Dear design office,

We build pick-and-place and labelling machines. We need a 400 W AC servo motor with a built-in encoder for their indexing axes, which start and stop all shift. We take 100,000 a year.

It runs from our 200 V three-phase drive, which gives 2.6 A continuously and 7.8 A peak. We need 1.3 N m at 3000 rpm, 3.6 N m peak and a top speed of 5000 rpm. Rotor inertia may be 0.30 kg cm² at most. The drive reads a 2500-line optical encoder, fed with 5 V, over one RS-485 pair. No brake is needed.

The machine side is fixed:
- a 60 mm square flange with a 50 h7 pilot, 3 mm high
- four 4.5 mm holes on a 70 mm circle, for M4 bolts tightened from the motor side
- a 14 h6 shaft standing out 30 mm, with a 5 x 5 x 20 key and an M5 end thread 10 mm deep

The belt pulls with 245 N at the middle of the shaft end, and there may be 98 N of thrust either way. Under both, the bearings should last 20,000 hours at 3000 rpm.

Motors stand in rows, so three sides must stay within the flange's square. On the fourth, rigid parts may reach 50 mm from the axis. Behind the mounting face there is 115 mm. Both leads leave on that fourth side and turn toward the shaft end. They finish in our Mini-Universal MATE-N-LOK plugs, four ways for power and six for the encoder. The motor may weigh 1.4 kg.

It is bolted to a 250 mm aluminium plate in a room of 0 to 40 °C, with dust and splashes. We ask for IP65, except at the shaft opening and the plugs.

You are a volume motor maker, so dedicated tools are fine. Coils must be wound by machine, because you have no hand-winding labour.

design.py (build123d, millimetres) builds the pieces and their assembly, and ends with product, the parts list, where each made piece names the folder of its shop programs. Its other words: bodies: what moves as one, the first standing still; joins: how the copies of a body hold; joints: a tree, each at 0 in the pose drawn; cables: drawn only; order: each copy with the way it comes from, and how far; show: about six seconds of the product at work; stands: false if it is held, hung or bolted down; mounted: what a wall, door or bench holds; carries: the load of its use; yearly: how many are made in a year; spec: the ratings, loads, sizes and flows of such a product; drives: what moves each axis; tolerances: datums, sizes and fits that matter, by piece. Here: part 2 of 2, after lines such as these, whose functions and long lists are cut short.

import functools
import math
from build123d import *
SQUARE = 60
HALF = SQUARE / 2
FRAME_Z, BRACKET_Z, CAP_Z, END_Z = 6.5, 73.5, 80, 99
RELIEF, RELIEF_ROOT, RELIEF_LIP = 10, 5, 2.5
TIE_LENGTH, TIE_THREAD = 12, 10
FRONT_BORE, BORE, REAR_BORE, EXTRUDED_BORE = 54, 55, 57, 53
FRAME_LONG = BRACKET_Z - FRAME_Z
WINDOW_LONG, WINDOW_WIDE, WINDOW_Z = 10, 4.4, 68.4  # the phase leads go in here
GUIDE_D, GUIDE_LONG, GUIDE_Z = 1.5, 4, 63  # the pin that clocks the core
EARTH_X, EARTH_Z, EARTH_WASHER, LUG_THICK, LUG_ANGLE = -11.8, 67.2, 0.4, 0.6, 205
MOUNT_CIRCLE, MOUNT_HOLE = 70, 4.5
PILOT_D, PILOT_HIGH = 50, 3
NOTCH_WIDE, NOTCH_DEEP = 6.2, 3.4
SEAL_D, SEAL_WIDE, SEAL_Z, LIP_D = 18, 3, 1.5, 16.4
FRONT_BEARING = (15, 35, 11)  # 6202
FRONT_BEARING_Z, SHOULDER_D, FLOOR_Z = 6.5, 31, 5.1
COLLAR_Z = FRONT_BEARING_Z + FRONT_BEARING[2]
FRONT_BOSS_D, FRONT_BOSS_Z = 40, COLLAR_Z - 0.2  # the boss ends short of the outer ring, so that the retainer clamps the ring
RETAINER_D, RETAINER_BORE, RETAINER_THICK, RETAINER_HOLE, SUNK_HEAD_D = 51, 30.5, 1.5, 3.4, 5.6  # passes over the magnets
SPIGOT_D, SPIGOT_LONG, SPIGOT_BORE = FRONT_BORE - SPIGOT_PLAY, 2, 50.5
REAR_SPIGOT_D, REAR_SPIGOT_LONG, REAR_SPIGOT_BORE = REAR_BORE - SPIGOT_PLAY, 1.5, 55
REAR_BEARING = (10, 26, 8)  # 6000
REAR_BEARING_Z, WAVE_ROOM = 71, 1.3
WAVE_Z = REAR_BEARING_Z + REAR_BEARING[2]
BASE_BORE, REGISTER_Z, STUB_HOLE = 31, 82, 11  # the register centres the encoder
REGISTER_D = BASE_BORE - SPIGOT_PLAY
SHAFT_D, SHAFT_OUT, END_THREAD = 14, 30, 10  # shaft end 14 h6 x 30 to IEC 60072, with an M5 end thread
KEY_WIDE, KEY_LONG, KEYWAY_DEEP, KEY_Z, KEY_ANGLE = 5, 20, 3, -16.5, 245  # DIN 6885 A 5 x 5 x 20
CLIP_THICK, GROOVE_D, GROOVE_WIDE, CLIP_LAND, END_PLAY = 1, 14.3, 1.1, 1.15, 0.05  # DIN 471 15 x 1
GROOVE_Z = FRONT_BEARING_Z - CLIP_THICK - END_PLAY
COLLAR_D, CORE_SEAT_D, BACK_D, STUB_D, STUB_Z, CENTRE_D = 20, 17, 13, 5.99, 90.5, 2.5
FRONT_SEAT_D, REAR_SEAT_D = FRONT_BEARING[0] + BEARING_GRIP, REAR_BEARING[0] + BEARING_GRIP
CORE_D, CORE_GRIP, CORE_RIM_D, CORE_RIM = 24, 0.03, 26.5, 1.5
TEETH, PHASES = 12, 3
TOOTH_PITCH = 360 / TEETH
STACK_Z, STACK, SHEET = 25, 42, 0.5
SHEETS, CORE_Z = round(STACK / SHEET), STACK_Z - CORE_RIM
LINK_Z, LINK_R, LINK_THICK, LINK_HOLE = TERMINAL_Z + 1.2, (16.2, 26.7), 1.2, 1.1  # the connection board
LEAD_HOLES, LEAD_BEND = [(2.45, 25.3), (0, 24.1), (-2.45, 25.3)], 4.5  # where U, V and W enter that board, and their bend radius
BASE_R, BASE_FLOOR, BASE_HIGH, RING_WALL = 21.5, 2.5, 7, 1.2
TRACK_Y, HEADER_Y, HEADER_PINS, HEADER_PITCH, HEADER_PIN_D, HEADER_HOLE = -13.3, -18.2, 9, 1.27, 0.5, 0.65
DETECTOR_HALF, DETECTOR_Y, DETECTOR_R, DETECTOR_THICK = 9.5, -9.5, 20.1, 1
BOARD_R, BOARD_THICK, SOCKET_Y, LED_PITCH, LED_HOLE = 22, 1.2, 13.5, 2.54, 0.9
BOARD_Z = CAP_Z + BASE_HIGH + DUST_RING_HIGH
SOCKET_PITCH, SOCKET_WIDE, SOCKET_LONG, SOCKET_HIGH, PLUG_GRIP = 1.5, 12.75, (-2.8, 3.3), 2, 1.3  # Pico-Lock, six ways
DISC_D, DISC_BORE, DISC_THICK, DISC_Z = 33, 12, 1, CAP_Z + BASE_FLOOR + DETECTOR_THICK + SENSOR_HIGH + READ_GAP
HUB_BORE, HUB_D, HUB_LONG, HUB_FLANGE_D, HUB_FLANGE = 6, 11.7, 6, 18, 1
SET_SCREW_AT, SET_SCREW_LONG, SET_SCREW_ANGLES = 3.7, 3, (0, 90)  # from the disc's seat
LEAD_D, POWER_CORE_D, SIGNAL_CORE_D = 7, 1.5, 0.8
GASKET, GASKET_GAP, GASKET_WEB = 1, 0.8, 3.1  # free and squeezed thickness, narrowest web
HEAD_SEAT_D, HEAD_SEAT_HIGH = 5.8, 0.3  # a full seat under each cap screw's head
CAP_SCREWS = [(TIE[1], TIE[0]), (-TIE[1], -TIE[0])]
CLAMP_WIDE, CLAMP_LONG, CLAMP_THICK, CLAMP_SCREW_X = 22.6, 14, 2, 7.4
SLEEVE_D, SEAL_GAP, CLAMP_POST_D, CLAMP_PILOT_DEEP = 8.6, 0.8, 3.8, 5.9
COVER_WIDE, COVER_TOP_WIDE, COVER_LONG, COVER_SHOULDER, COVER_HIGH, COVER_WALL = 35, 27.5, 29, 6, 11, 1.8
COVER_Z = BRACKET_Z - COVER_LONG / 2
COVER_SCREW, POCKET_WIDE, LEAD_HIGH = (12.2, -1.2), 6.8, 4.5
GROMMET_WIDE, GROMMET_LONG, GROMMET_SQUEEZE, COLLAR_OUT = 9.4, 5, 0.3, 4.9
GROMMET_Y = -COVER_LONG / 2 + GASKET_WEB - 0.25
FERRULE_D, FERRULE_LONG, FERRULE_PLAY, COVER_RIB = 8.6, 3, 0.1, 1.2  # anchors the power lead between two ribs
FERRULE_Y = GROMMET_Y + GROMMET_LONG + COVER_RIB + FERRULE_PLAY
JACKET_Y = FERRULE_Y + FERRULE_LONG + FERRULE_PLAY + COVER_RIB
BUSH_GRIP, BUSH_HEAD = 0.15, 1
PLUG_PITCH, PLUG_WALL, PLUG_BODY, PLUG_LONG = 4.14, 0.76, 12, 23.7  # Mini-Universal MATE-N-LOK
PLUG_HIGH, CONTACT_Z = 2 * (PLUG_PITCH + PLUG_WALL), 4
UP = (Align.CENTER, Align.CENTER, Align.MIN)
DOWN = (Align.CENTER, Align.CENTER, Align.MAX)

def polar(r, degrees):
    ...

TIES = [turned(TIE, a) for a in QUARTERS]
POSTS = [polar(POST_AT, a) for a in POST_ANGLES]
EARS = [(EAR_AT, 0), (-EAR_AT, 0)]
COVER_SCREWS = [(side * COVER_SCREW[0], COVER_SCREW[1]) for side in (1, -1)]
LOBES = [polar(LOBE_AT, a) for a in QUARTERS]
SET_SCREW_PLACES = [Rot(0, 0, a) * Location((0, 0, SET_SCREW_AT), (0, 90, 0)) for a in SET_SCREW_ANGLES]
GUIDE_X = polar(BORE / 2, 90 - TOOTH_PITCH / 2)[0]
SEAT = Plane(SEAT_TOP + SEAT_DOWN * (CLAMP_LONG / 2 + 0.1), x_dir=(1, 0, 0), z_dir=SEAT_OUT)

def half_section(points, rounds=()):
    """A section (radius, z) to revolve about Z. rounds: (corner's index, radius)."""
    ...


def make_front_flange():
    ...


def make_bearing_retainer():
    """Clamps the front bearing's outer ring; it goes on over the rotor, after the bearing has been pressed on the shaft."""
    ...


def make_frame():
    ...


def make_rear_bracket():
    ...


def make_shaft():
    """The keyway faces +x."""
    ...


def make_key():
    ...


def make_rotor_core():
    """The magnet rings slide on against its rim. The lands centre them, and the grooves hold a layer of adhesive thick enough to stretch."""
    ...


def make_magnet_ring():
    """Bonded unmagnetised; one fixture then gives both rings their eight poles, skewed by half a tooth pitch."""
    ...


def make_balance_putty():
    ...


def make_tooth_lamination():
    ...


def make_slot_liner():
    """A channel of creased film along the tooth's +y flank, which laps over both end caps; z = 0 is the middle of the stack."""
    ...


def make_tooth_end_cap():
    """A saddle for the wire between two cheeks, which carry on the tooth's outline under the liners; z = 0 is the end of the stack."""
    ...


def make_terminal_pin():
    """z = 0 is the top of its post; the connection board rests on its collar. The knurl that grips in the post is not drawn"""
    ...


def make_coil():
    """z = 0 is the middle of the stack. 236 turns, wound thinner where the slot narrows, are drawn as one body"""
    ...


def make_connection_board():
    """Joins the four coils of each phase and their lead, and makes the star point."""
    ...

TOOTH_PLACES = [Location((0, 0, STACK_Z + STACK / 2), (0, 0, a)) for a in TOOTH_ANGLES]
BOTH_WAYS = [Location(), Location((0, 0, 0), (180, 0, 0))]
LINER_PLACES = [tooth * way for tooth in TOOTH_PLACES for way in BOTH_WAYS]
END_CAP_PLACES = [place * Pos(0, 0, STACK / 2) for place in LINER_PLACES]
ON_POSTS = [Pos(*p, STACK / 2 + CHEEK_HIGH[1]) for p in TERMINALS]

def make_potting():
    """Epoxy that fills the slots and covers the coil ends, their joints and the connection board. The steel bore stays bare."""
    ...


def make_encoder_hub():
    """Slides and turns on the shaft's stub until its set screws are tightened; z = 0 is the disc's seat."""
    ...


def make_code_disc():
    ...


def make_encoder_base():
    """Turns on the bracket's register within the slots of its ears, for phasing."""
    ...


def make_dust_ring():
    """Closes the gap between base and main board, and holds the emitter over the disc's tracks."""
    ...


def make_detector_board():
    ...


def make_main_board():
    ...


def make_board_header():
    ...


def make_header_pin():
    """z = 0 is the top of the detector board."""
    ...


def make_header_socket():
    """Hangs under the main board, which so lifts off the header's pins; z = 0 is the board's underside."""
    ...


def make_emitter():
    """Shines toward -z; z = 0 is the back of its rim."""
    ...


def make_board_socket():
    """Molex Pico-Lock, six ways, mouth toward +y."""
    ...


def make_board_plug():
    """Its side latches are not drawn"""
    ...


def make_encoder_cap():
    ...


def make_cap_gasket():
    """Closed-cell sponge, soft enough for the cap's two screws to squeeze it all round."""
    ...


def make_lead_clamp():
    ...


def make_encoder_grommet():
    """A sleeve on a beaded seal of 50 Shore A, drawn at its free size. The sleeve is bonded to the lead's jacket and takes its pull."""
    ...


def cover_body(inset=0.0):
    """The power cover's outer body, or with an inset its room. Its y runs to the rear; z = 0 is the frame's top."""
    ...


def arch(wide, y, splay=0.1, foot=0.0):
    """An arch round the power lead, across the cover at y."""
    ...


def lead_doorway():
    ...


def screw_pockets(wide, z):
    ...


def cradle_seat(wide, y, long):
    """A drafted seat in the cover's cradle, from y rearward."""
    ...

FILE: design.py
def make_power_cover():
    with BuildPart() as cover:
        add(cover_body())
        fillet(cover.faces().sort_by(Axis.Z)[-1].edges(), 0.7)
        with BuildPart(mode=Mode.SUBTRACT):
            add(cover_body(COVER_WALL))
            # Walls round the screw pockets, the screw bosses and the cradle for grommet and ferrule
            extrude(screw_pockets(POCKET_WIDE + 3, COVER_SHOULDER - COVER_WALL), COVER_HIGH, taper=-1, mode=Mode.SUBTRACT)
            extrude(screw_pockets(POCKET_WIDE - 0.4, GASKET_GAP), COVER_SHOULDER, taper=-1, mode=Mode.SUBTRACT)
            with BuildSketch(Plane.XY.offset(GASKET_GAP)):
                with Locations((0, JACKET_Y)):
                    Rectangle(GROMMET_WIDE + 2.4, COVER_LONG, align=(Align.CENTER, Align.MAX))
            extrude(amount=COVER_HIGH, taper=-1, mode=Mode.SUBTRACT)
        extrude(screw_pockets(POCKET_WIDE, COVER_SHOULDER), COVER_HIGH, taper=-1, mode=Mode.SUBTRACT)
        add(lead_doorway(), mode=Mode.SUBTRACT)
        extrude(arch(LEAD_D + 0.1, GROMMET_Y), JACKET_Y - GROMMET_Y + 1, dir=(0, 1, 0), mode=Mode.SUBTRACT)
        add(cradle_seat(GROMMET_WIDE - 2 * GROMMET_SQUEEZE, GROMMET_Y, GROMMET_LONG), mode=Mode.SUBTRACT)
        add(cradle_seat(FERRULE_D + 2 * FERRULE_PLAY, FERRULE_Y - FERRULE_PLAY, FERRULE_LONG + 2 * FERRULE_PLAY), mode=Mode.SUBTRACT)
        # Collars stand on the frame and set the gasket's squeeze
        with Locations(*COVER_SCREWS):
            Cylinder(COLLAR_OUT / 2, GASKET_GAP, align=UP)
            Cone(1.65, 1.58, COVER_SHOULDER, align=UP, mode=Mode.SUBTRACT)
    return cover.part


def make_cover_gasket():
    wide, long, collar = COVER_WIDE + 0.8, COVER_LONG + 0.5, COLLAR_OUT / 2 + 0.05
    with BuildPart() as gasket:
        with BuildSketch():
            RectangleRounded(wide, long, 1.2)
            with BuildSketch(mode=Mode.SUBTRACT) as opening:
                with Locations((0, COVER_SCREW[1])):
                    RectangleRounded(wide - 2 * GASKET_WEB, long / 2 - GASKET_WEB - COVER_SCREW[1], 1, align=(Align.CENTER, Align.MIN))
                with Locations(*COVER_SCREWS):
                    Circle(collar + GASKET_WEB, mode=Mode.SUBTRACT)
                fillet(opening.vertices().filter_by_position(Axis.Y, -COVER_LONG, COVER_LONG / 4), 0.5)
                with Locations((0, GROMMET_Y)):
                    RectangleRounded(GROMMET_WIDE - GROMMET_SQUEEZE / 3, COVER_LONG / 2, 0.3, align=(Align.CENTER, Align.MIN))
            with Locations(*COVER_SCREWS):
                Circle(collar, mode=Mode.SUBTRACT)
        extrude(amount=GASKET)
    return gasket.part


def make_lead_bush():
    """Lines the frame's window round the phase leads and dams the resin. Drawn at its free size; its y runs to the rear, z = 0 is the frame's top."""
    with BuildPart() as bush:
        with BuildSketch():
            SlotOverall(WINDOW_LONG + 2 * BUSH_GRIP, WINDOW_WIDE + 2 * BUSH_GRIP)
        extrude(amount=-RELIEF)
        with Locations(Location((0, 0, -HALF), (90, 0, 0))):
            Cylinder(BORE / 2, SQUARE, mode=Mode.SUBTRACT)
        with BuildSketch():
            with Locations((0, -BUSH_HEAD / 2)):
                SlotOverall(WINDOW_LONG + 2 * BUSH_HEAD, WINDOW_WIDE + BUSH_HEAD)
        extrude(amount=BUSH_HEAD)
        with Locations(*[(x, 0) for x, _ in LEAD_HOLES]):
            Hole(POWER_CORE_D / 2)
        # A recess underneath lets the leads begin their bend
        with BuildSketch(Plane.XY.offset(-1.2)):
            with Locations((0, 0.3)):
                SlotCenterToCenter(2 * LEAD_HOLES[0][0], POWER_CORE_D + 1)
        extrude(amount=-RELIEF, mode=Mode.SUBTRACT)
    return bush.part


def make_power_grommet():
    """Drawn at its free size: the cover's cradle squeezes it onto lead and frame, and the gasket closes on its flanks."""
    with BuildPart() as grommet:
        extrude(arch(GROMMET_WIDE, 0, foot=-GROMMET_SQUEEZE / 2), GROMMET_LONG, dir=(0, 1, 0))
        with Locations(Location((0, 0, LEAD_HIGH), (90, 0, 0))):
            Hole(LEAD_D / 2)
    return grommet.part


# ---------------------------------------------------------------- bought parts

def make_cap_screw(length):
    with BuildPart() as screw:
        Cylinder(2.75, 3, align=UP)
        Cylinder(1.5, length, align=DOWN)
        chamfer([screw.edges().sort_by(Axis.Z)[k] for k in (0, -1)], 0.3)
        with BuildSketch(Plane.XY.offset(3)):
            RegularPolygon(1.25, 6, major_radius=False)
        extrude(amount=-1.6, mode=Mode.SUBTRACT)
    return screw.part


def make_pan_screw(d, length, tip=0.3):
    head, high = {2: (4, 1.6), 2.2: (4.2, 1.8), 3: (5.6, 2.4)}[d]
    with BuildPart() as screw:
        revolve(half_section([(0, -length), (max(d / 2 - tip, 0.2), -length), (d / 2, tip - length), (d / 2, 0), (head / 2, 0), (head / 2, high), (0, high)], [(5, 0.5 * high)]), Axis.Z)
        with BuildSketch(Plane.XY.offset(high)):
            Rectangle(0.55 * head, 0.13 * head)
            Rectangle(0.13 * head, 0.55 * head)
        extrude(amount=-0.6 * high, mode=Mode.SUBTRACT)
    return screw.part


def make_sunk_screw():
    """M2.5 x 6; z = 0 is the top of its head."""
    with BuildPart() as screw:
        revolve(half_section([(0, -6), (1, -6), (1.25, -5.75), (1.25, 1.25 - SUNK_HEAD_D / 2), (SUNK_HEAD_D / 2, 0), (0, 0)]), Axis.Z)
        with BuildSketch():
            RegularPolygon(0.75, 6, major_radius=False)
        extrude(amount=-1, mode=Mode.SUBTRACT)
    return screw.part


def make_set_screw():
    """M3; z = 0 is its outer end."""
    with BuildPart() as screw:
        Cylinder(1.5, SET_SCREW_LONG, align=DOWN)
        chamfer(screw.edges().sort_by(Axis.Z)[0], 0.35)
        with BuildSketch():
            RegularPolygon(0.75, 6, major_radius=False)
        extrude(amount=-1.2, mode=Mode.SUBTRACT)
    return screw.part


def make_guide_pin():
    """Its grooves grip in a drilled hole and are not drawn"""
    with BuildPart() as pin:
        Cylinder(GUIDE_D / 2, GUIDE_LONG, align=DOWN)
        chamfer(pin.edges().filter_by(GeomType.CIRCLE), 0.2)
    return pin.part


def make_lead_ferrule():
    """Drawn as crimped on the power lead's jacket, along y."""
    with BuildPart() as ferrule:
        with BuildSketch(Plane.XZ):
            Circle(FERRULE_D / 2)
            Circle(LEAD_D / 2, mode=Mode.SUBTRACT)
        extrude(amount=-FERRULE_LONG)
    return ferrule.part


def ball_track(bearing, play):
    bore, outside, wide = bearing
    with BuildPart() as track:
        with Locations((0, 0, wide / 2)):
            Torus((bore + outside) / 4, 0.15 * (outside - bore) + play)
    return track.part


def make_inner_ring(bearing):
    bore, outside, wide = bearing
    with BuildPart() as ring:
        Cylinder((bore + 0.32 * (outside - bore)) / 2, wide, align=UP)
        Hole(bore / 2)
        add(ball_track(bearing, 0.02), mode=Mode.SUBTRACT)
    return ring.part


def make_outer_ring(bearing):
    """Greased for life; the row of balls and both shields are one body with it"""
    bore, outside, wide = bearing
    with BuildPart() as ring:
        Cylinder(outside / 2, wide, align=UP)
        chamfer(ring.edges().filter_by(GeomType.CIRCLE), 0.3)
        Hole((bore + 0.32 * (outside - bore)) / 2 + 0.2)
        add(ball_track(bearing, 0))
    return ring.part


def make_shaft_circlip():
    inner = GROOVE_D / 2
    with BuildPart() as ring:
        with BuildSketch():
            with Locations((0, -0.5)):
                Circle(inner + 1.7)
            with Locations(polar(inner + 1.8, 76), polar(inner + 1.8, 104)):
                Circle(1.75)
                Circle(0.85, mode=Mode.SUBTRACT)
            Circle(inner, mode=Mode.SUBTRACT)
            with Locations((0, inner)):
                Rectangle(1.2, 8, mode=Mode.SUBTRACT)
        extrude(amount=CLIP_THICK)
    return ring.part


def make_wave_washer():
    """Three waves, 2.2 high when free; drawn 0.2 into the floor of the seat that squeezes it"""
    inner, outer, thick, waves, steps = 10.5, REAR_BEARING[1] / 2 - 0.15, 0.3, 3, 8
    rise = WAVE_ROOM + 0.2 - thick
    with BuildPart() as washer:
        for wave in range(waves):
            for k in range(steps + 1):
                a, z = (wave + k / steps) * 360 / waves, thick / 2 + rise * math.sin(math.pi * k / steps) ** 2
                with BuildSketch(Plane((*polar((inner + outer) / 2, a), z), x_dir=(*polar(1, a), 0), z_dir=(*polar(1, a - 90), 0))):
                    Rectangle(outer - inner, thick)
            loft()
    return washer.part


def make_shaft_seal():
    inner, outer = SHAFT_D / 2, SEAL_D / 2
    with BuildPart() as seal:
        revolve(half_section([(outer, 0), (outer, SEAL_WIDE), (inner + 0.9, SEAL_WIDE), (inner + 0.4, 1.8), (inner, 0.7), (inner, 0.3), (inner + 0.6, 0.3),
                              (inner + 0.9, 1.5), (outer - 0.8, 1.5), (outer - 0.8, 0)], [(0, 0.3)]), Axis.Z)
    return seal.part


def make_earth_washer():
    """Its teeth bite through the frame's anodising and lock the screw."""
    with BuildPart() as washer:
        with BuildSketch():
            Circle(3)
            Circle(1.6, mode=Mode.SUBTRACT)
            with PolarLocations(3, 6):
                Rectangle(1.4, 0.9, mode=Mode.SUBTRACT)
        extrude(amount=EARTH_WASHER)
    return washer.part


def make_earth_lug():
    """Its barrel points to +x."""
    with BuildPart() as lug:
        with BuildSketch():
            Circle(2.75)
            Rectangle(7, 2.4, align=(Align.MIN, Align.CENTER))
            Circle(1.6, mode=Mode.SUBTRACT)
        extrude(amount=LUG_THICK)
        with Locations(Location((5.3, 0, 1.3), (0, 90, 0))):
            Cylinder(1.3, 3.4)
            Cylinder(0.7, 3.4, mode=Mode.SUBTRACT)
    return lug.part


def plug_ways(columns):
    return [((k - (columns - 1) / 2) * PLUG_PITCH, side * PLUG_PITCH / 2) for side in (1, -1) for k in range(columns)]


def make_plug_housing(columns):
    """The wires enter at z = 0; the latch lies on +y."""
    wide = columns * PLUG_PITCH + 2 * PLUG_WALL
    with BuildPart() as plug:
        Box(wide, PLUG_HIGH, PLUG_BODY, align=UP)
        with BuildSketch():
            with Locations(*plug_ways(columns)):
                RectangleRounded(3.5, 3.5, 0.5)
        extrude(amount=PLUG_LONG)
        with BuildSketch(Plane.YZ):
            with Locations((PLUG_HIGH / 2, 0)):
                Polygon((1.4, 2), (2.6, 2), (2.6, 19), (1.6, 21), (0.6, 18.5), (1.4, 18.5), (1.4, 11), (0, 11), (0, 8.5), (1.4, 8.5), align=None)
        extrude(amount=1.8, both=True)
        # Panel ears
        with BuildSketch(Plane.XZ):
            with Locations((wide / 2, 0)):
                Polygon((0, 17.5), (0, 10), (1, 13.5), (2.4, 5), (2.4, 1.5), (3.6, 1.5), (3.6, 7), (1.8, 17.5), align=None)
            mirror(about=Plane.YZ)
        extrude(amount=2.2, both=True)
        with Locations(*[(*p, PLUG_LONG) for p in plug_ways(columns)]):
            CounterBoreHole(1.2, 1.4, PLUG_LONG - 9)
    return plug.part


def make_contact():
    """A crimp pin, rolled from strip; its spring lances latch behind the step in the housing and are drawn as one barb"""
    with BuildPart() as pin:
        revolve(half_section([(0.8, CONTACT_Z), (1.2, CONTACT_Z), (1.2, 9), (1.4, 9), (0.9, 12), (0.5, 12), (0.5, 20.5), (0, 21), (0, 8), (0.8, 8)]), Axis.Z)
    return pin.part


# ---------------------------------------------------------------- places

MOTOR = Plane((0, 0, HALF), x_dir=(-1, 0, 0), z_dir=(0, 1, 0)).location
FACE_FRONT = Rot(180, 0, 0)
ON_FRAME = Pos(0, COVER_Z, SQUARE)
ON_SEAT = MOTOR * Pos(0, 0, CAP_Z) * SEAT.location
ON_EARTH = Pos(-EARTH_X, EARTH_Z, SQUARE + EARTH_WASHER) * Rot(0, 0, LUG_ANGLE)
ON_DETECTOR = MOTOR * Pos(0, HEADER_Y, CAP_Z + BASE_FLOOR + DETECTOR_THICK)
ON_KEY = MOTOR * Rot(0, 0, KEY_ANGLE)
POWER_PLUG = Pos(88, 55, PLUG_HIGH / 2) * Rot(0, 0, -10) * Rot(90, 180, 0)
ENCODER_PLUG = Pos(100, -72, PLUG_HIGH / 2) * Rot(0, 0, -90) * Rot(90, 180, 0)
POWER_WAYS, ENCODER_WAYS = [plug_ways(2)[k] for k in (0, 2, 3, 1)], plug_ways(3)[:5]


def at(z, xy=(0, 0)):
    """A place in the motor, at a station."""
    return MOTOR * Pos(*xy, z)


if __name__ == "__main__":
    lamination, magnet, putty, contact, header_pin = make_tooth_lamination(), make_magnet_ring(), make_balance_putty(), make_contact(), make_header_pin()
    tie_screw, cover_screw, long_screw, short_screw = make_cap_screw(TIE_LENGTH), make_pan_screw(3, 10), make_pan_screw(3, 25), make_pan_screw(3, 5)
    base_screw, board_screw, clamp_screw = make_pan_screw(2, 5), make_pan_screw(2.2, 12, 1.7), make_pan_screw(2.2, 8, 1.7)
    sunk_screw, set_screw = make_sunk_screw(), make_set_screw()
    assembly = Compound(children=[
        at(0) * make_front_flange(),  # Front flange-1
        at(FRAME_Z) * make_frame(),  # Frame-1
        at(BRACKET_Z) * make_rear_bracket(),  # Rear bracket-1
        *[at(NOTCH_DEEP, p) * FACE_FRONT * tie_screw for p in TIES],  # Flange screw, thread lock
        *[at(CAP_Z, p) * tie_screw for p in TIES],  # Bracket screw, thread lock
        at(SEAL_Z) * make_shaft_seal(),  # Shaft seal-1
        at(FRONT_BEARING_Z) * make_outer_ring(FRONT_BEARING),  # Front bearing outer ring-1
        at(FRONT_BEARING_Z) * make_inner_ring(FRONT_BEARING),  # Front bearing inner ring-1
        at(GROOVE_Z + END_PLAY) * make_shaft_circlip(),  # Shaft circlip-1
        at(COLLAR_Z) * make_bearing_retainer(),  # Bearing retainer-1
        *[at(COLLAR_Z + RETAINER_THICK, p) * sunk_screw for p in LOBES],  # Retainer screw, thread lock
        at(REAR_BEARING_Z) * make_outer_ring(REAR_BEARING),  # Rear bearing outer ring-1
        at(REAR_BEARING_Z) * make_inner_ring(REAR_BEARING),  # Rear bearing inner ring-1
        at(WAVE_Z) * make_wave_washer(),  # Wave washer-1
        ON_KEY * make_shaft(),  # Shaft-1
        ON_KEY * Pos(SHAFT_D / 2 - KEYWAY_DEEP, 0, KEY_Z) * make_key(),  # Key-1
        at(CORE_Z) * make_rotor_core(),  # Rotor core-1
        *[at(STACK_Z + row * STACK / 2) * magnet for row in (0, 1)],  # Magnet ring
        *[at(z) * way * putty for z, way in zip((STACK_Z + STACK, CORE_Z), BOTH_WAYS)],  # Balance putty
        *[MOTOR * tooth * Pos(0, 0, k * SHEET - STACK / 2) * lamination for tooth in TOOTH_PLACES for k in range(SHEETS)],  # Tooth lamination
        *[MOTOR * place * make_slot_liner() for place in LINER_PLACES],  # Slot liner
        *[MOTOR * place * make_tooth_end_cap() for place in END_CAP_PLACES],  # Tooth end cap
        *[MOTOR * place * make_coil() for place in TOOTH_PLACES],  # Coil
        *[MOTOR * tooth * post * make_terminal_pin() for tooth in TOOTH_PLACES for post in ON_POSTS],  # Terminal pin
        at(LINK_Z) * make_connection_board(),  # Connection board-1
        Pos(-GUIDE_X, GUIDE_Z, SQUARE) * make_guide_pin(),  # Guide pin-1
        Pos(0, WINDOW_Z, SQUARE) * make_lead_bush(),  # Lead bush-1
        at(0) * make_potting(),  # Stator potting-1
        at(CAP_Z) * make_encoder_base(),  # Encoder base-1
        *[at(CAP_Z + BASE_FLOOR, p) * base_screw for p in EARS],  # Encoder base screw, thread lock
        at(CAP_Z + BASE_FLOOR) * make_detector_board(),  # Detector board-1
        ON_DETECTOR * make_board_header(),  # Board header-1
        *[ON_DETECTOR * place * header_pin for place in GridLocations(HEADER_PITCH, 0, HEADER_PINS, 1)],  # Header pin
        at(DISC_Z) * make_encoder_hub(),  # Encoder hub-1
        at(DISC_Z) * make_code_disc(),  # Code disc-1
        *[at(DISC_Z) * place * Pos(0, 0, STUB_D / 2 + SET_SCREW_LONG) * set_screw for place in SET_SCREW_PLACES],  # Hub screw, thread lock
        at(CAP_Z + BASE_HIGH) * make_dust_ring(),  # Dust ring-1
        at(BOARD_Z, (0, TRACK_Y)) * make_emitter(),  # Emitter-1
        at(BOARD_Z, (0, HEADER_Y)) * make_header_socket(),  # Header socket-1
        at(BOARD_Z) * make_main_board(),  # Main board-1
        *[at(BOARD_Z + BOARD_THICK, p) * board_screw for p in POSTS],  # Board screw
        at(BOARD_Z + BOARD_THICK, (0, SOCKET_Y)) * make_board_socket(),  # Board socket-1
        at(BOARD_Z + BOARD_THICK, (0, SOCKET_Y)) * make_board_plug(),  # Board plug-1
        at(CAP_Z) * make_cap_gasket(),  # Cap gasket-1
        at(CAP_Z) * make_encoder_cap(),  # Encoder cap-1
        *[at(END_Z + HEAD_SEAT_HIGH, p) * long_screw for p in CAP_SCREWS],  # Cap screw, thread lock
        ON_SEAT * make_encoder_grommet(),  # Encoder grommet-1
        ON_SEAT * Pos(0, 0, SEAL_GAP) * make_lead_clamp(),  # Lead clamp-1
        *[ON_SEAT * Pos(side * CLAMP_SCREW_X, 0, SEAL_GAP + CLAMP_THICK) * clamp_screw for side in (1, -1)],  # Clamp screw
        ON_EARTH * Pos(0, 0, -EARTH_WASHER) * make_earth_washer(),  # Earth washer-1
        ON_EARTH * make_earth_lug(),  # Earth lug-1
        ON_EARTH * Pos(0, 0, LUG_THICK) * short_screw,  # Earth screw-1
        ON_FRAME * make_cover_gasket(),  # Cover gasket-1
        ON_FRAME * Pos(0, GROMMET_Y, 0) * make_power_grommet(),  # Power grommet-1
        ON_FRAME * Pos(0, FERRULE_Y, LEAD_HIGH) * make_lead_ferrule(),  # Lead ferrule-1
        ON_FRAME * make_power_cover(),  # Power cover-1
        *[ON_FRAME * Pos(*p, COVER_SHOULDER) * cover_screw for p in COVER_SCREWS],  # Cover screw, thread lock
        POWER_PLUG * make_plug_housing(2),  # Power plug-1
        ENCODER_PLUG * make_plug_housing(3),  # Encoder plug-1
        *[POWER_PLUG * Pos(*p) * contact for p in POWER_WAYS],  # Power contact
        *[ENCODER_PLUG * Pos(*p) * contact for p in ENCODER_WAYS],  # Encoder contact
    ])


# ---------------------------------------------------------------- product

def copies(name, count, first=1):
    return [f"{name}-{k}" for k in range(first, first + count)]


def lamination_name(tooth, sheet):
    return f"Tooth lamination-{tooth % TEETH * SHEETS + sheet + 1}"


def world(place, point=(0, 0, 0)):
    return [round(v, 2) for v in (place * Pos(*point)).position]


def heading(place, way):
    return [round(b - a, 2) for a, b in zip(world(place), world(place, way))]


def cable(d, finish, *points):
    """points: (place, point, direction); the direction may be left off."""
    return {"d": d, "finish": finish, "through": [["stator", world(p[0], p[1]), *([heading(p[0], p[2])] if len(p) > 2 else [])] for p in points]}


def jacket(lead, way=(0, 0), spread=0):
    """The points of a lead, or of the core in it that comes from this way of its plug."""
    shift = Vector(way[0], 0, -way[1]) * spread
    return [(Pos(shift) * place, *rest) for place, *rest in lead]


def fan_out(way, x):
    """The turning point of the S in which a phase core runs from its place in the jacket to the line of its hole."""
    start = Vector(way[0] / 2, JACKET_Y, LEAD_HIGH - way[1] / 2)
    chord = Vector(-x, WINDOW_Z - LEAD_BEND - COVER_Z, LEAD_HIGH) - start
    return ON_FRAME, tuple(start + chord / 2), tuple(chord * (2 * chord.Y / chord.dot(chord)) - Vector(0, 1, 0))


def put(names, way=None, travel=0, **more):
    return {"put": [names] if isinstance(names, str) else names, **({"from": way, "travel": travel} if way else {}), **more}


def across_joint(k):
    """Square to the joint on which tooth k meets the one before it."""
    return heading(MOTOR, (*polar(1, k * TOOTH_PITCH + 90), 0))


def tooth_group(k):
    """The stack leaves the die locked together."""
    flank = [heading(MOTOR * TOOTH_PLACES[k], (0, side, 0)) for side in (1, -1)]
    return {"group": f"tooth {k + 1}", "steps": [
        put(lamination_name(k, 0)), *[put(lamination_name(k, sheet), REAR, 3) for sheet in range(1, SHEETS)],
        put(f"Slot liner-{2 * k + 1}", flank[0], 8), put(f"Slot liner-{2 * k + 2}", flank[1], 8),
        put(f"Tooth end cap-{2 * k + 1}", REAR, 8), put(f"Tooth end cap-{2 * k + 2}", FRONT, 8),
        put(TERMINAL_PINS[2 * k:2 * k + 2], REAR, 5), put(f"Coil-{k + 1}", in_place="wound")]}


def half_core(name, first):
    return {"group": name, "steps": [put(f"@tooth {first + 1}"), *[put(f"@tooth {k + 1}", across_joint(k), 10) for k in range(first + 1, first + TEETH // 2)]]}


def made(folder, material, finish, **more):
    return {"folder": folder, "material": material, "finish": finish, **more}


def bought(name, finish, material, grams, **more):
    return {"bought": name, "finish": finish, "material": material, "grams": grams, **more}


FRONT, REAR, TOP, OUT = [0, -1, 0], [0, 1, 0], [0, 0, 1], heading(ON_SEAT, (0, 0, 1))
ROOM = Location()
MAGNETS, PINS, TERMINAL_PINS = copies("Magnet ring", 2), copies("Header pin", HEADER_PINS), copies("Terminal pin", 2 * TEETH)
HEADER = "board stacking pin header 1x9, 1.27 mm pitch"
BLACK, NYLON = "#26262a plastic", "#efe6c4 plastic"
STRIPPED = 16
# Each lead runs from its plug to the motor
POWER_LEAD = [(POWER_PLUG, (0, 0, -STRIPPED), (0, 0, -1)),
              *[(ROOM, p) for p in [(87.5, 28, 5), (94, 4, 9), (87, -24, 30), (62, -38, 66), (37, -29.5, 79), (21, -15, 79), (13.5, -5, 76), (8, 9, 70), (2.5, 27, 66)]],
              (ON_FRAME, (0, -COVER_LONG / 2 - 1, LEAD_HIGH), (0, 1, 0)), (ON_FRAME, (0, JACKET_Y, LEAD_HIGH), (0, 1, 0))]
ENCODER_LEAD = [(ENCODER_PLUG, (0, 0, -STRIPPED), (0, 0, -1)),
                *[(ROOM, p) for p in [(62, -60, 22), (38, -36, 52), (24.5, -18, 62), (20.5, -5, 65), (18, 12, 69), (14.5, 25, 73.5), (10.5, 48, 76), (7, 67, 76), (3, 78.5, 74.5)]],
                (ON_SEAT, (0, 0, 3.2), (0, 0, -1)), (ON_SEAT, (0, 0, -2.5), (0, 0, -1))]
# Each phase core makes two quarter bends: down through the bush, and rearward into the connection board
PHASE_ENDS = [[fan_out(way, x),
               *[(MOTOR, (x, HALF + polar(LEAD_BEND, a)[0], WINDOW_Z - LEAD_BEND + polar(LEAD_BEND, a)[1]), (0, *polar(1, a + 90))) for a in (0, 30, 60, 90)],
               *[(MOTOR, (x, y + LEAD_BEND + polar(LEAD_BEND, a)[0], WINDOW_Z + LEAD_BEND + polar(LEAD_BEND, a)[1]), (0, *polar(1, a - 90))) for a in (270, 240, 210, 180)],
               (MOTOR, (x, y, LINK_Z), (0, 0, 1))] for way, (x, y) in zip(POWER_WAYS, LEAD_HOLES)]
SERVICE_LOOP = [(0, 25, 89), (3.5, 24.6, 84), (9, 24.3, 86), (9.5, 24.1, 91.5), (5.5, 23.2, 94.4)]  # lets the cap come off before the plug is drawn
EARTH_END = [(ON_EARTH, (7, 0, 1.3), (-1, 0, 0)), (ON_EARTH, (4, 0, 1.3), (-1, 0, 0))]
POWER_CORES = ["#c0281e plastic", "white plastic", "#1f4fb0 plastic", "#b5c41c plastic"]  # U, V, W, earth
ENCODER_CORES = ["white plastic", "black plastic", "#6fb6e0 plastic", "#7a3fa0 plastic", "grey plastic"]  # 5 V, 0 V, data +, data -, shield

# Supply rails, both from the servo drive, which has the fuses, limits the current, watches for overload and stops the motor:
#   motor, 3 x 200 V, 2.6 A rated, 7.8 A peak: power plug (9 A a contact) - power lead, 4 x 0.5 mm2 - connection board U, V, W - four coils each - its star layer;
#     the fourth core goes to the earth lug on the frame
#   encoder, 5 V, 0.1 A: encoder plug - encoder lead, two twisted pairs and shield - board plug - main board (controller, RS-485 driver, emitter)
#     - header socket - pin header - detector board (sensor)
CABLES = [
    cable(LEAD_D, "black rubber", *jacket(POWER_LEAD)),
    cable(LEAD_D, "black rubber", *jacket(ENCODER_LEAD)),
    *[cable(POWER_CORE_D, finish, (POWER_PLUG, (*way, CONTACT_Z + 3), (0, 0, -1)), (POWER_PLUG, (*way, 0), (0, 0, -1)), *jacket(POWER_LEAD, way, 0.5), *end)
      for finish, way, end in zip(POWER_CORES, POWER_WAYS, [*PHASE_ENDS, EARTH_END])],
    *[cable(SIGNAL_CORE_D, finish, (ENCODER_PLUG, (*way, CONTACT_Z + 3), (0, 0, -1)), (ENCODER_PLUG, (*way, 0), (0, 0, -1)), *jacket(ENCODER_LEAD, way, 0.4),
            *[(MOTOR * Pos(0, 0.8 * (k - 2), 0), p) for p in SERVICE_LOOP], (at(BOARD_Z + BOARD_THICK), ((2.5 - k) * SOCKET_PITCH, SOCKET_Y + SOCKET_LONG[1] + PLUG_GRIP, SOCKET_HIGH / 2), (0, -1, 0)))
      for k, (finish, way) in enumerate(zip(ENCODER_CORES, ENCODER_WAYS))],
]

product = {
    "name": "AC servo motor 400 W",
    "yearly": 100000,
    "pieces": {
        "Front flange": made("front_flange", "aluminium A380", "aluminium"),
        "Frame": made("frame", "aluminium 6063-T6", "aluminium"),
        "Rear bracket": made("rear_bracket", "aluminium A380", "aluminium"),
        "Bearing retainer": made("bearing_retainer", "steel DC01", "zinc steel"),
        "Shaft": made("shaft", "steel C45", "steel"),
        "Rotor core": made("rotor_core", "free-cutting steel 11SMnPb30", "steel"),
        "Tooth lamination": made("tooth_lamination", "electrical steel M400-50A", "steel"),
        "Slot liner": made("slot_liner", "PET", "white plastic"),
        "Tooth end cap": made("tooth_end_cap", "PBT-GF30 V0", NYLON),
        "Connection board": made("connection_board", "FR4", "#1c7a3c plastic"),
        "Encoder base": made("encoder_base", "PPS-GF40", BLACK),
        "Dust ring": made("dust_ring", "PBT-GF30", BLACK),
        "Encoder hub": made("encoder_hub", "brass C360", "brass"),
        "Detector board": made("detector_board", "FR4", "#1c7a3c plastic"),
        "Main board": made("main_board", "FR4", "#1c7a3c plastic"),
        "Encoder cap": made("encoder_cap", "PBT-GF30 V0", BLACK),
        "Lead clamp": made("lead_clamp", "PBT-GF30 V0", BLACK),
        "Power cover": made("power_cover", "PBT-GF30 V0", BLACK),
        "Cap gasket": made("cap_gasket", "foam", "black rubber"),  # closed-cell silicone sponge for 200 C
        "Cover gasket": made("cover_gasket", "silicone", "#d8d6cc plastic"),
        "Encoder grommet": made("encoder_grommet", "rubber NBR", "black rubber"),
        "Power grommet": made("power_grommet", "silicone", "black rubber"),
        "Lead bush": made("lead_bush", "silicone", "black rubber"),
        "Coil": bought("enamelled copper wire 0.25 mm, class F, motor winding of 236 turns, 9.1 ohm", "copper", "copper", 11.9),
        "Stator potting": bought("epoxy potting resin, class F, UL 94 V0", "#e4ddcb plastic", "epoxy resin", 28),
        "Terminal pin": bought("knurled terminal pin 0.8x6 with collar, tinned, 5 A", "tin", "brass C260", 0.03),
        "Guide pin": bought("grooved pin ISO 8740 1.5x4", "steel", "free-cutting steel 11SMnPb30", 0.05),
        "Magnet ring": bought("NdFeB ring magnet 29x24.1x21, radially oriented, 42SH, nickel plated", "nickel", "NdFeB", 32.4),
        "Balance putty": bought("epoxy balancing putty", "#3f6fb5 plastic", "epoxy resin", 0.02),
        "Key": bought("parallel key DIN 6885 A 5x5x20", "steel", "steel C45", 3.7),
        "Front bearing outer ring": {"bought": "BEARING 6202", "grams": 33},
        "Front bearing inner ring": {"bought": "BEARING 6202", "grams": 12},
        "Rear bearing outer ring": {"bought": "BEARING 6000", "grams": 14},
        "Rear bearing inner ring": {"bought": "BEARING 6000", "grams": 5},
        "Shaft circlip": bought("external circlip DIN 471 15x1", "blackened steel", "spring steel", 0.7, flexible=True),
        "Wave washer": bought("wave spring washer 21x25.7x0.3 for 26 mm bearings, free height 2.2, 40 N at 1.3", "blackened steel", "spring steel", 0.4, flexible=True),
        "Shaft seal": bought("shaft lip seal 14x18x3 NBR", "black rubber", "rubber NBR", 0.4),

        "Code disc": bought("encoder code disc 33x12x1, chrome on glass, 2500 lines with index and 8-pole commutation tracks", "clear", "glass", 1.9),
        "Emitter": bought("infrared emitter diode 3 mm with collimating lens, 850 nm, 1.5 V 50 mA, encoder grade for 125 C", "clear", "epoxy resin", 0.1),
        "Board header": bought(HEADER, "black plastic", "PA6", 0.07),
        "Header pin": bought(HEADER, "gold", "brass C260", 0.02),
        "Header socket": bought("board socket strip 1x9, 1.27 mm pitch, 4.6 high, gold-plated contacts", "black plastic", "PA6", 0.2),
        "Board socket": bought("Molex Pico-Lock socket 504050-0691, keyed, 150 V 2 A, 105 C", "black plastic", "PA6", 0.25),
        "Board plug": bought("Molex Pico-Lock plug 504051-0601 with crimp contacts, keyed and latching, 150 V 2 A, 105 C", "black plastic", "PA6", 0.2),
        "Earth washer": bought("toothed lock washer DIN 6797 A 3.2", "zinc steel", "spring steel", 0.05),
        "Earth lug": bought("ring terminal M3 for 0.5 mm2, tinned", "tin", "copper", 0.25),
        "Lead ferrule": bought("strain-relief crimp ferrule for 7 mm cable, 3 wide", "nickel", "brass C260", 0.5),
        "Power plug": bought("Mini-Universal MATE-N-LOK housing, 4 ways, keyed, 600 V 9 A", NYLON, "PA6", 1.7),
        "Encoder plug": bought("Mini-Universal MATE-N-LOK housing, 6 ways, keyed", NYLON, "PA6", 2.3),
        "Power contact": bought("crimp pin contact for 0.5 mm2, tinned, 9 A", "tin", "brass C260", 0.2, flexible=True),
        "Encoder contact": bought("crimp pin contact for 0.15 mm2, gold plated", "gold", "brass C260", 0.2, flexible=True),
        "Flange screw, thread lock": {"bought": "ISO4762 M3x12", "finish": "blackened steel"},
        "Bracket screw, thread lock": {"bought": "ISO4762 M3x12", "finish": "blackened steel"},
        "Cap screw, thread lock": {"bought": "ISO7045 M3x25", "finish": "blackened steel"},
        "Cover screw, thread lock": {"bought": "ISO7045 M3x10", "finish": "blackened steel"},
        "Clamp screw": {"bought": "TAPPING 2.2x8", "finish": "blackened steel"},
        "Board screw": {"bought": "TAPPING 2.2x12"},
        "Encoder base screw, thread lock": {"bought": "ISO7045 M2x5"},
        "Hub screw, thread lock": {"bought": "ISO4026 M3x3"},
        "Retainer screw, thread lock": {"bought": "ISO10642 M2.5x6"},
        "Earth screw": {"bought": "ISO7045 M3x5"},
    },
    "bodies": {
        "stator": ["Frame-1"],
        "rotor": ["Shaft-1", "Key-1", "Rotor core-1", *MAGNETS, *copies("Balance putty", 2), "Front bearing inner ring-1", "Shaft circlip-1",
                  "Rear bearing inner ring-1", "Encoder hub-1", "Code disc-1", *copies("Hub screw, thread lock", 2)],
    },
    "joins": [
        # The seal is drawn as fitted and is sold 0.2 over its bore
        ["Rotor core-1", "Shaft-1", "press"], ["Key-1", "Shaft-1", "press"], ["Shaft seal-1", "Front flange-1", "press"],
        ["Front bearing inner ring-1", "Shaft-1", "press"], ["Rear bearing inner ring-1", "Shaft-1", "press"],
        # The core grows with heat and the magnet rings don't: their adhesive is an elastic silicone, cured at 125 C, above the rotor's working heat
        *[[m, "Rotor core-1", "glue"] for m in MAGNETS + copies("Balance putty", 2)], ["Code disc-1", "Encoder hub-1", "glue"],
        ["Shaft circlip-1", "Shaft-1", "snap"],  # spread with pliers, it springs into its groove
        ["Guide pin-1", "Frame-1", "press"],
        # The die clinches each sheet's dimples into the next
        *[[lamination_name(k, sheet), lamination_name(k, sheet + 1), "crimp"] for k in range(TEETH) for sheet in range(SHEETS - 1)],
        # A laser seam runs down the groove at each joint of the closed core; it is named at the middle sheet only
        *[[lamination_name(k, SHEETS // 2), lamination_name(k + 1, SHEETS // 2), "weld"] for k in range(TEETH)],
        # The frame is heated to 200 C and shrunk over all twelve stacks, which carries the torque; only the resin's bond is named
        ["Stator potting-1", "Frame-1", "glue"],
        *[["Stator potting-1", c, "glue"] for c in ["Connection board-1", *copies("Coil", TEETH), *copies("Tooth end cap", 2 * TEETH)]],
        # The winder wraps each coil's ends round its two pins; a dip in solder strips the enamel and joins them
        *[[pin, f"Tooth end cap-{k // 2 * 2 + 1}", "press"] for k, pin in enumerate(TERMINAL_PINS)],
        *[[pin, other, "solder"] for k, pin in enumerate(TERMINAL_PINS) for other in (f"Coil-{k // 2 + 1}", "Connection board-1")],
        ["Detector board-1", "Encoder base-1", "glue"], *[[pin, "Detector board-1", "solder"] for pin in PINS],
        *[[part, "Main board-1", "solder"] for part in ("Emitter-1", "Board socket-1", "Header socket-1")],
        # These two plug in by hand against their contact springs
        ["Board plug-1", "Board socket-1", "press"], *[[pin, "Header socket-1", "press"] for pin in PINS],
        *[[c, "Power plug-1", "snap"] for c in copies("Power contact", 4)], *[[c, "Encoder plug-1", "snap"] for c in copies("Encoder contact", 5)],
    ],
    "joints": [{"name": "shaft", "type": "hinge", "on": "stator", "moves": "rotor", "at": world(at(FRONT_BEARING_Z)), "axis": FRONT}],
    # No gearing: 0.51 N m an ampere when warm, 2.3 ohm a phase, 160 V at 5000 rpm.
    "drives": [{"joint": "shaft", "by": ["Stator potting-1", "Magnet ring-1"], "rated": 1.3, "peak": 3.6, "speed": 5000 * 6, "brake": False}],
    "cables": CABLES,
    "order": [
        *[tooth_group(k) for k in range(TEETH)],
        half_core("upper half", 0), half_core("lower half", TEETH // 2),
        {"group": "stator", "steps": [put("@lower half"), put("@upper half", TOP, 10)]},
        {"group": "rear end", "steps": [put("Rear bracket-1"), put("Wave washer-1", FRONT, 15)]},
        # Both bearings are pressed on by their inner rings; their outer rings then slide into flange and bracket
        {"group": "rotor", "steps": [
            put("Shaft-1"), put("Rotor core-1", REAR, 70), *[put(m, REAR, 70) for m in MAGNETS], put("Balance putty-1", REAR, 25), put("Balance putty-2", FRONT, 60),
            put(["Front bearing inner ring-1", "Front bearing outer ring-1"], FRONT, 50), put("Shaft circlip-1", FRONT, 40),
            put(["Rear bearing inner ring-1", "Rear bearing outer ring-1"], REAR, 22)]},
        {"group": "front end", "steps": [
            put("Front flange-1"), put("@rotor", REAR, 55), put("Bearing retainer-1", REAR, 75), put(copies("Retainer screw, thread lock", 4), REAR, 10)]},
        # The hub turns on a mandrel under a camera, and the disc is nudged until its track runs true within 0.01 before the adhesive is cured
        {"group": "disc", "steps": [put("Encoder hub-1"), put("Code disc-1", REAR, 8)]},
        # The same camera sets the sensor on the track's radius, within 0.03 from the base's bore, before the board's adhesive is cured
        {"group": "detector board", "steps": [put("Detector board-1"), put(["Board header-1", *PINS], REAR, 8)]},
        {"group": "detector", "steps": [put("Encoder base-1"), put("@detector board", REAR, 10)]},
        {"group": "main board", "steps": [put("Main board-1"), put("Board socket-1", REAR, 8), put(["Emitter-1", "Header socket-1"], FRONT, 8)]},
        # The core drops into the hot frame, along the guide pin and onto the shoulder
        put("Frame-1"), put("Guide pin-1", TOP, 8), put("@stator", REAR, 60),
        # The phase cores are led through the bush into the connection board, which is then soldered from the rear
        put("Lead bush-1", TOP, 8), put("Connection board-1", REAR, 10),
        put("Earth washer-1", TOP, 8), put("Earth lug-1", TOP, 8), put("Earth screw-1", TOP, 10),
        # Bush, guide pin and earth screw close the wall for the resin. A mandrel and a ring in each register form and mask its ends, and two plugs keep the cover's threads free
        put("Stator potting-1", in_place="poured"),
        # Liquid gasket is laid on both ends of the frame and is not drawn
        put("@rear end", REAR, 15), put(copies("Bracket screw, thread lock", 4), REAR, 15),
        put("@front end", FRONT, 90), put(copies("Flange screw, thread lock", 4), FRONT, 15), put("Shaft seal-1", FRONT, 36), put("Key-1", heading(ON_KEY, (1, 0, 0)), 8),
        put("Cover gasket-1", TOP, 8), put(["Power grommet-1", "Lead ferrule-1"], TOP, 8), put("Power cover-1", TOP, 15), put(copies("Cover screw, thread lock", 2), TOP, 18),
        put("@detector", REAR, 12), put(copies("Encoder base screw, thread lock", 2), REAR, 10),
        # A jig on the base's rim gauges the sensor and holds the disc at the reading gap, in phase with the magnets, while the set screws are tightened;
        # the base's slots then trim 6 degrees each way
        put("@disc", REAR, 15), *[put(f"Hub screw, thread lock-{k}", heading(MOTOR * place, (0, 0, 1)), 5) for k, place in enumerate(SET_SCREW_PLACES, 1)],
        put("Dust ring-1", REAR, 15), put("@main board", REAR, 12),
        put(copies("Board screw", 3), REAR, 16), put("Board plug-1", TOP, 10),
        # The encoder lead is threaded through cap, grommet and clamp before its contacts go into the plug
        put("Cap gasket-1", REAR, 20), put("Encoder cap-1", REAR, 22), put(copies("Cap screw, thread lock", 2), REAR, 28),
        put("Encoder grommet-1", OUT, 8), put("Lead clamp-1", OUT, 8), put(copies("Clamp screw", 2), OUT, 10),
        put(["Power plug-1", "Encoder plug-1"], TOP, 20),
        put(copies("Power contact", 4), heading(POWER_PLUG, (0, 0, -1)), 24), put(copies("Encoder contact", 5), heading(ENCODER_PLUG, (0, 0, -1)), 24),
    ],
    "show": [{"move": {"shaft": 90}, "seconds": 0.6}, {"move": {"shaft": 180}, "seconds": 0.6}, {"move": {"shaft": 270}, "seconds": 0.6},
             {"move": {"shaft": 1440}, "seconds": 2.4, "steady": True}, {"move": {"shaft": 0}, "seconds": 2}],
    "stands": False,
    "mounted": ["Front flange-1"],
    "carries": [{"on": ["Shaft-1"], "newtons": 245}],
    # The lengths from the front bearing's shoulder to the wave washer's floor are held to 0.05 each: the washer has 1.1 to 1.75 of room and gives 20 to 50 N
    "tolerances": {
        "Front flange": {"general": "ISO 2768-mK", "datums": [[HALF - 2, 0, FRAME_Z], [SPIGOT_D / 2, 0, FRAME_Z + 1]], "features": [
            {"at": [SPIGOT_D / 2, 0, FRAME_Z + 1], "size": "h7"}, {"at": [PILOT_D / 2, 0, -1.5], "size": "h7", "position": 0.03, "ra": 1.6},
            {"at": [FRONT_BEARING[1] / 2, 0, COLLAR_Z - 5], "size": "H7", "position": 0.02, "ra": 0.8},
            {"at": [SEAL_D / 2, 0, SEAL_Z + 2], "size": "H8", "position": 0.05, "ra": 1.6},
            {"at": [SHOULDER_D / 2 + 1, 0, FRONT_BEARING_Z], "place": 0.05}, {"at": [*polar(FRONT_BOSS_D / 2 - 1, 45), FRONT_BOSS_Z], "place": 0.03}]},
        "Rotor core": {"general": "ISO 2768-mK", "datums": [[CORE_D / 2 - 1, 0, 0], [(CORE_SEAT_D - CORE_GRIP) / 2, 0, STACK / 2]], "features": [
            {"at": [(CORE_SEAT_D - CORE_GRIP) / 2, 0, STACK / 2], "size": "H6", "ra": 0.8}, {"at": [CORE_D / 2, 0, STACK / 2], "size": "h7", "position": 0.02}]},
        "Frame": {"general": "ISO 2768-mK", "datums": [[HALF - 1, 0, FRAME_LONG], [BORE / 2, 0, FRAME_LONG / 2]], "features": [
            {"at": [BORE / 2, 0, FRAME_LONG / 2], "size": "H6", "ra": 0.8}, {"at": [FRONT_BORE / 2, 0, 1.5], "size": "H7", "position": 0.02},
            {"at": [REAR_BORE / 2, 0, FRAME_LONG - 1], "size": "H7", "position": 0.02},
            {"at": [HALF - 1, 0, 0], "place": 0.05}, {"at": [FRONT_BORE / 2 + 0.3, 0, STACK_Z - FRAME_Z], "place": 0.05}]},
        "Rear bracket": {"general": "ISO 2768-mK", "datums": [[HALF - 0.7, 0, 0], [REAR_SPIGOT_D / 2, 0, -0.6]], "features": [
            {"at": [REAR_SPIGOT_D / 2, 0, -0.6], "size": "h7"}, {"at": [REAR_BEARING[1] / 2, 0, 2], "size": "H7", "position": 0.02, "ra": 0.8},
            {"at": [REGISTER_D / 2, 0, REGISTER_Z - BRACKET_Z - 1], "size": "h7", "position": 0.03},
            {"at": [REAR_BEARING[1] / 2 - 2, 0, WAVE_Z + WAVE_ROOM - BRACKET_Z], "place": 0.05}]},
        "Shaft": {"general": "ISO 2768-mK", "datums": [[COLLAR_D / 2 - 1, 0, COLLAR_Z], [FRONT_SEAT_D / 2, 0, COLLAR_Z - 5]], "features": [
            {"at": [-SHAFT_D / 2, 0, -SHAFT_OUT / 2], "size": "h6", "position": 0.02, "ra": 0.4},
            {"at": [FRONT_SEAT_D / 2, 0, COLLAR_Z - 5], "size": "h5", "ra": 0.4},
            {"at": [REAR_SEAT_D / 2, 0, WAVE_Z - 3], "size": "h5", "position": 0.01, "ra": 0.4},
            {"at": [CORE_SEAT_D / 2, 0, STACK_Z + STACK / 2], "size": "h5"}, {"at": [STUB_D / 2, 0, STUB_Z - 4], "size": "h5", "position": 0.01},
            {"at": [BACK_D / 2 - 0.5, 0, REAR_BEARING_Z], "place": 0.05}, {"at": [GROOVE_D / 2 + 0.2, 0, GROOVE_Z], "place": 0.04}]},
        "Encoder hub": {"general": "ISO 2768-fH", "datums": [[HUB_FLANGE_D / 2 - 1, 0, 0], [-HUB_BORE / 2, 0, 1]], "features": [
            {"at": [-HUB_BORE / 2, 0, 1], "size": "H6", "ra": 0.8}]},
        "Encoder base": {"datums": [[BASE_R - 2, 0, 0], [BASE_BORE / 2, 0, 1.5]], "features": [{"at": [BASE_BORE / 2, 0, 1.5], "size": "H8"}]},
    },
    "spec": {
        "grams": 1200, "volts": 200, "watts": 400, "rpm": 5000, "celsius": [0, 40],
        "ip": 65,  # but for the shaft opening and the plugs
        "ambient": 95,  # the air in the cap at rated load in a room of 40 C, with the motor on a 250 mm aluminium plate
        "mates": [["Front flange-1", f"PCD {MOUNT_CIRCLE}"]],
        "loads": [{"on": "Shaft-1", "newtons": 245, "way": [0, 0, -1], "at": world(at(-SHAFT_OUT / 2))},
                  {"on": "Shaft-1", "newtons": 98, "way": REAR, "at": world(at(-SHAFT_OUT))}, {"joint": "shaft", "newton_metres": 3.6}],
    },
}
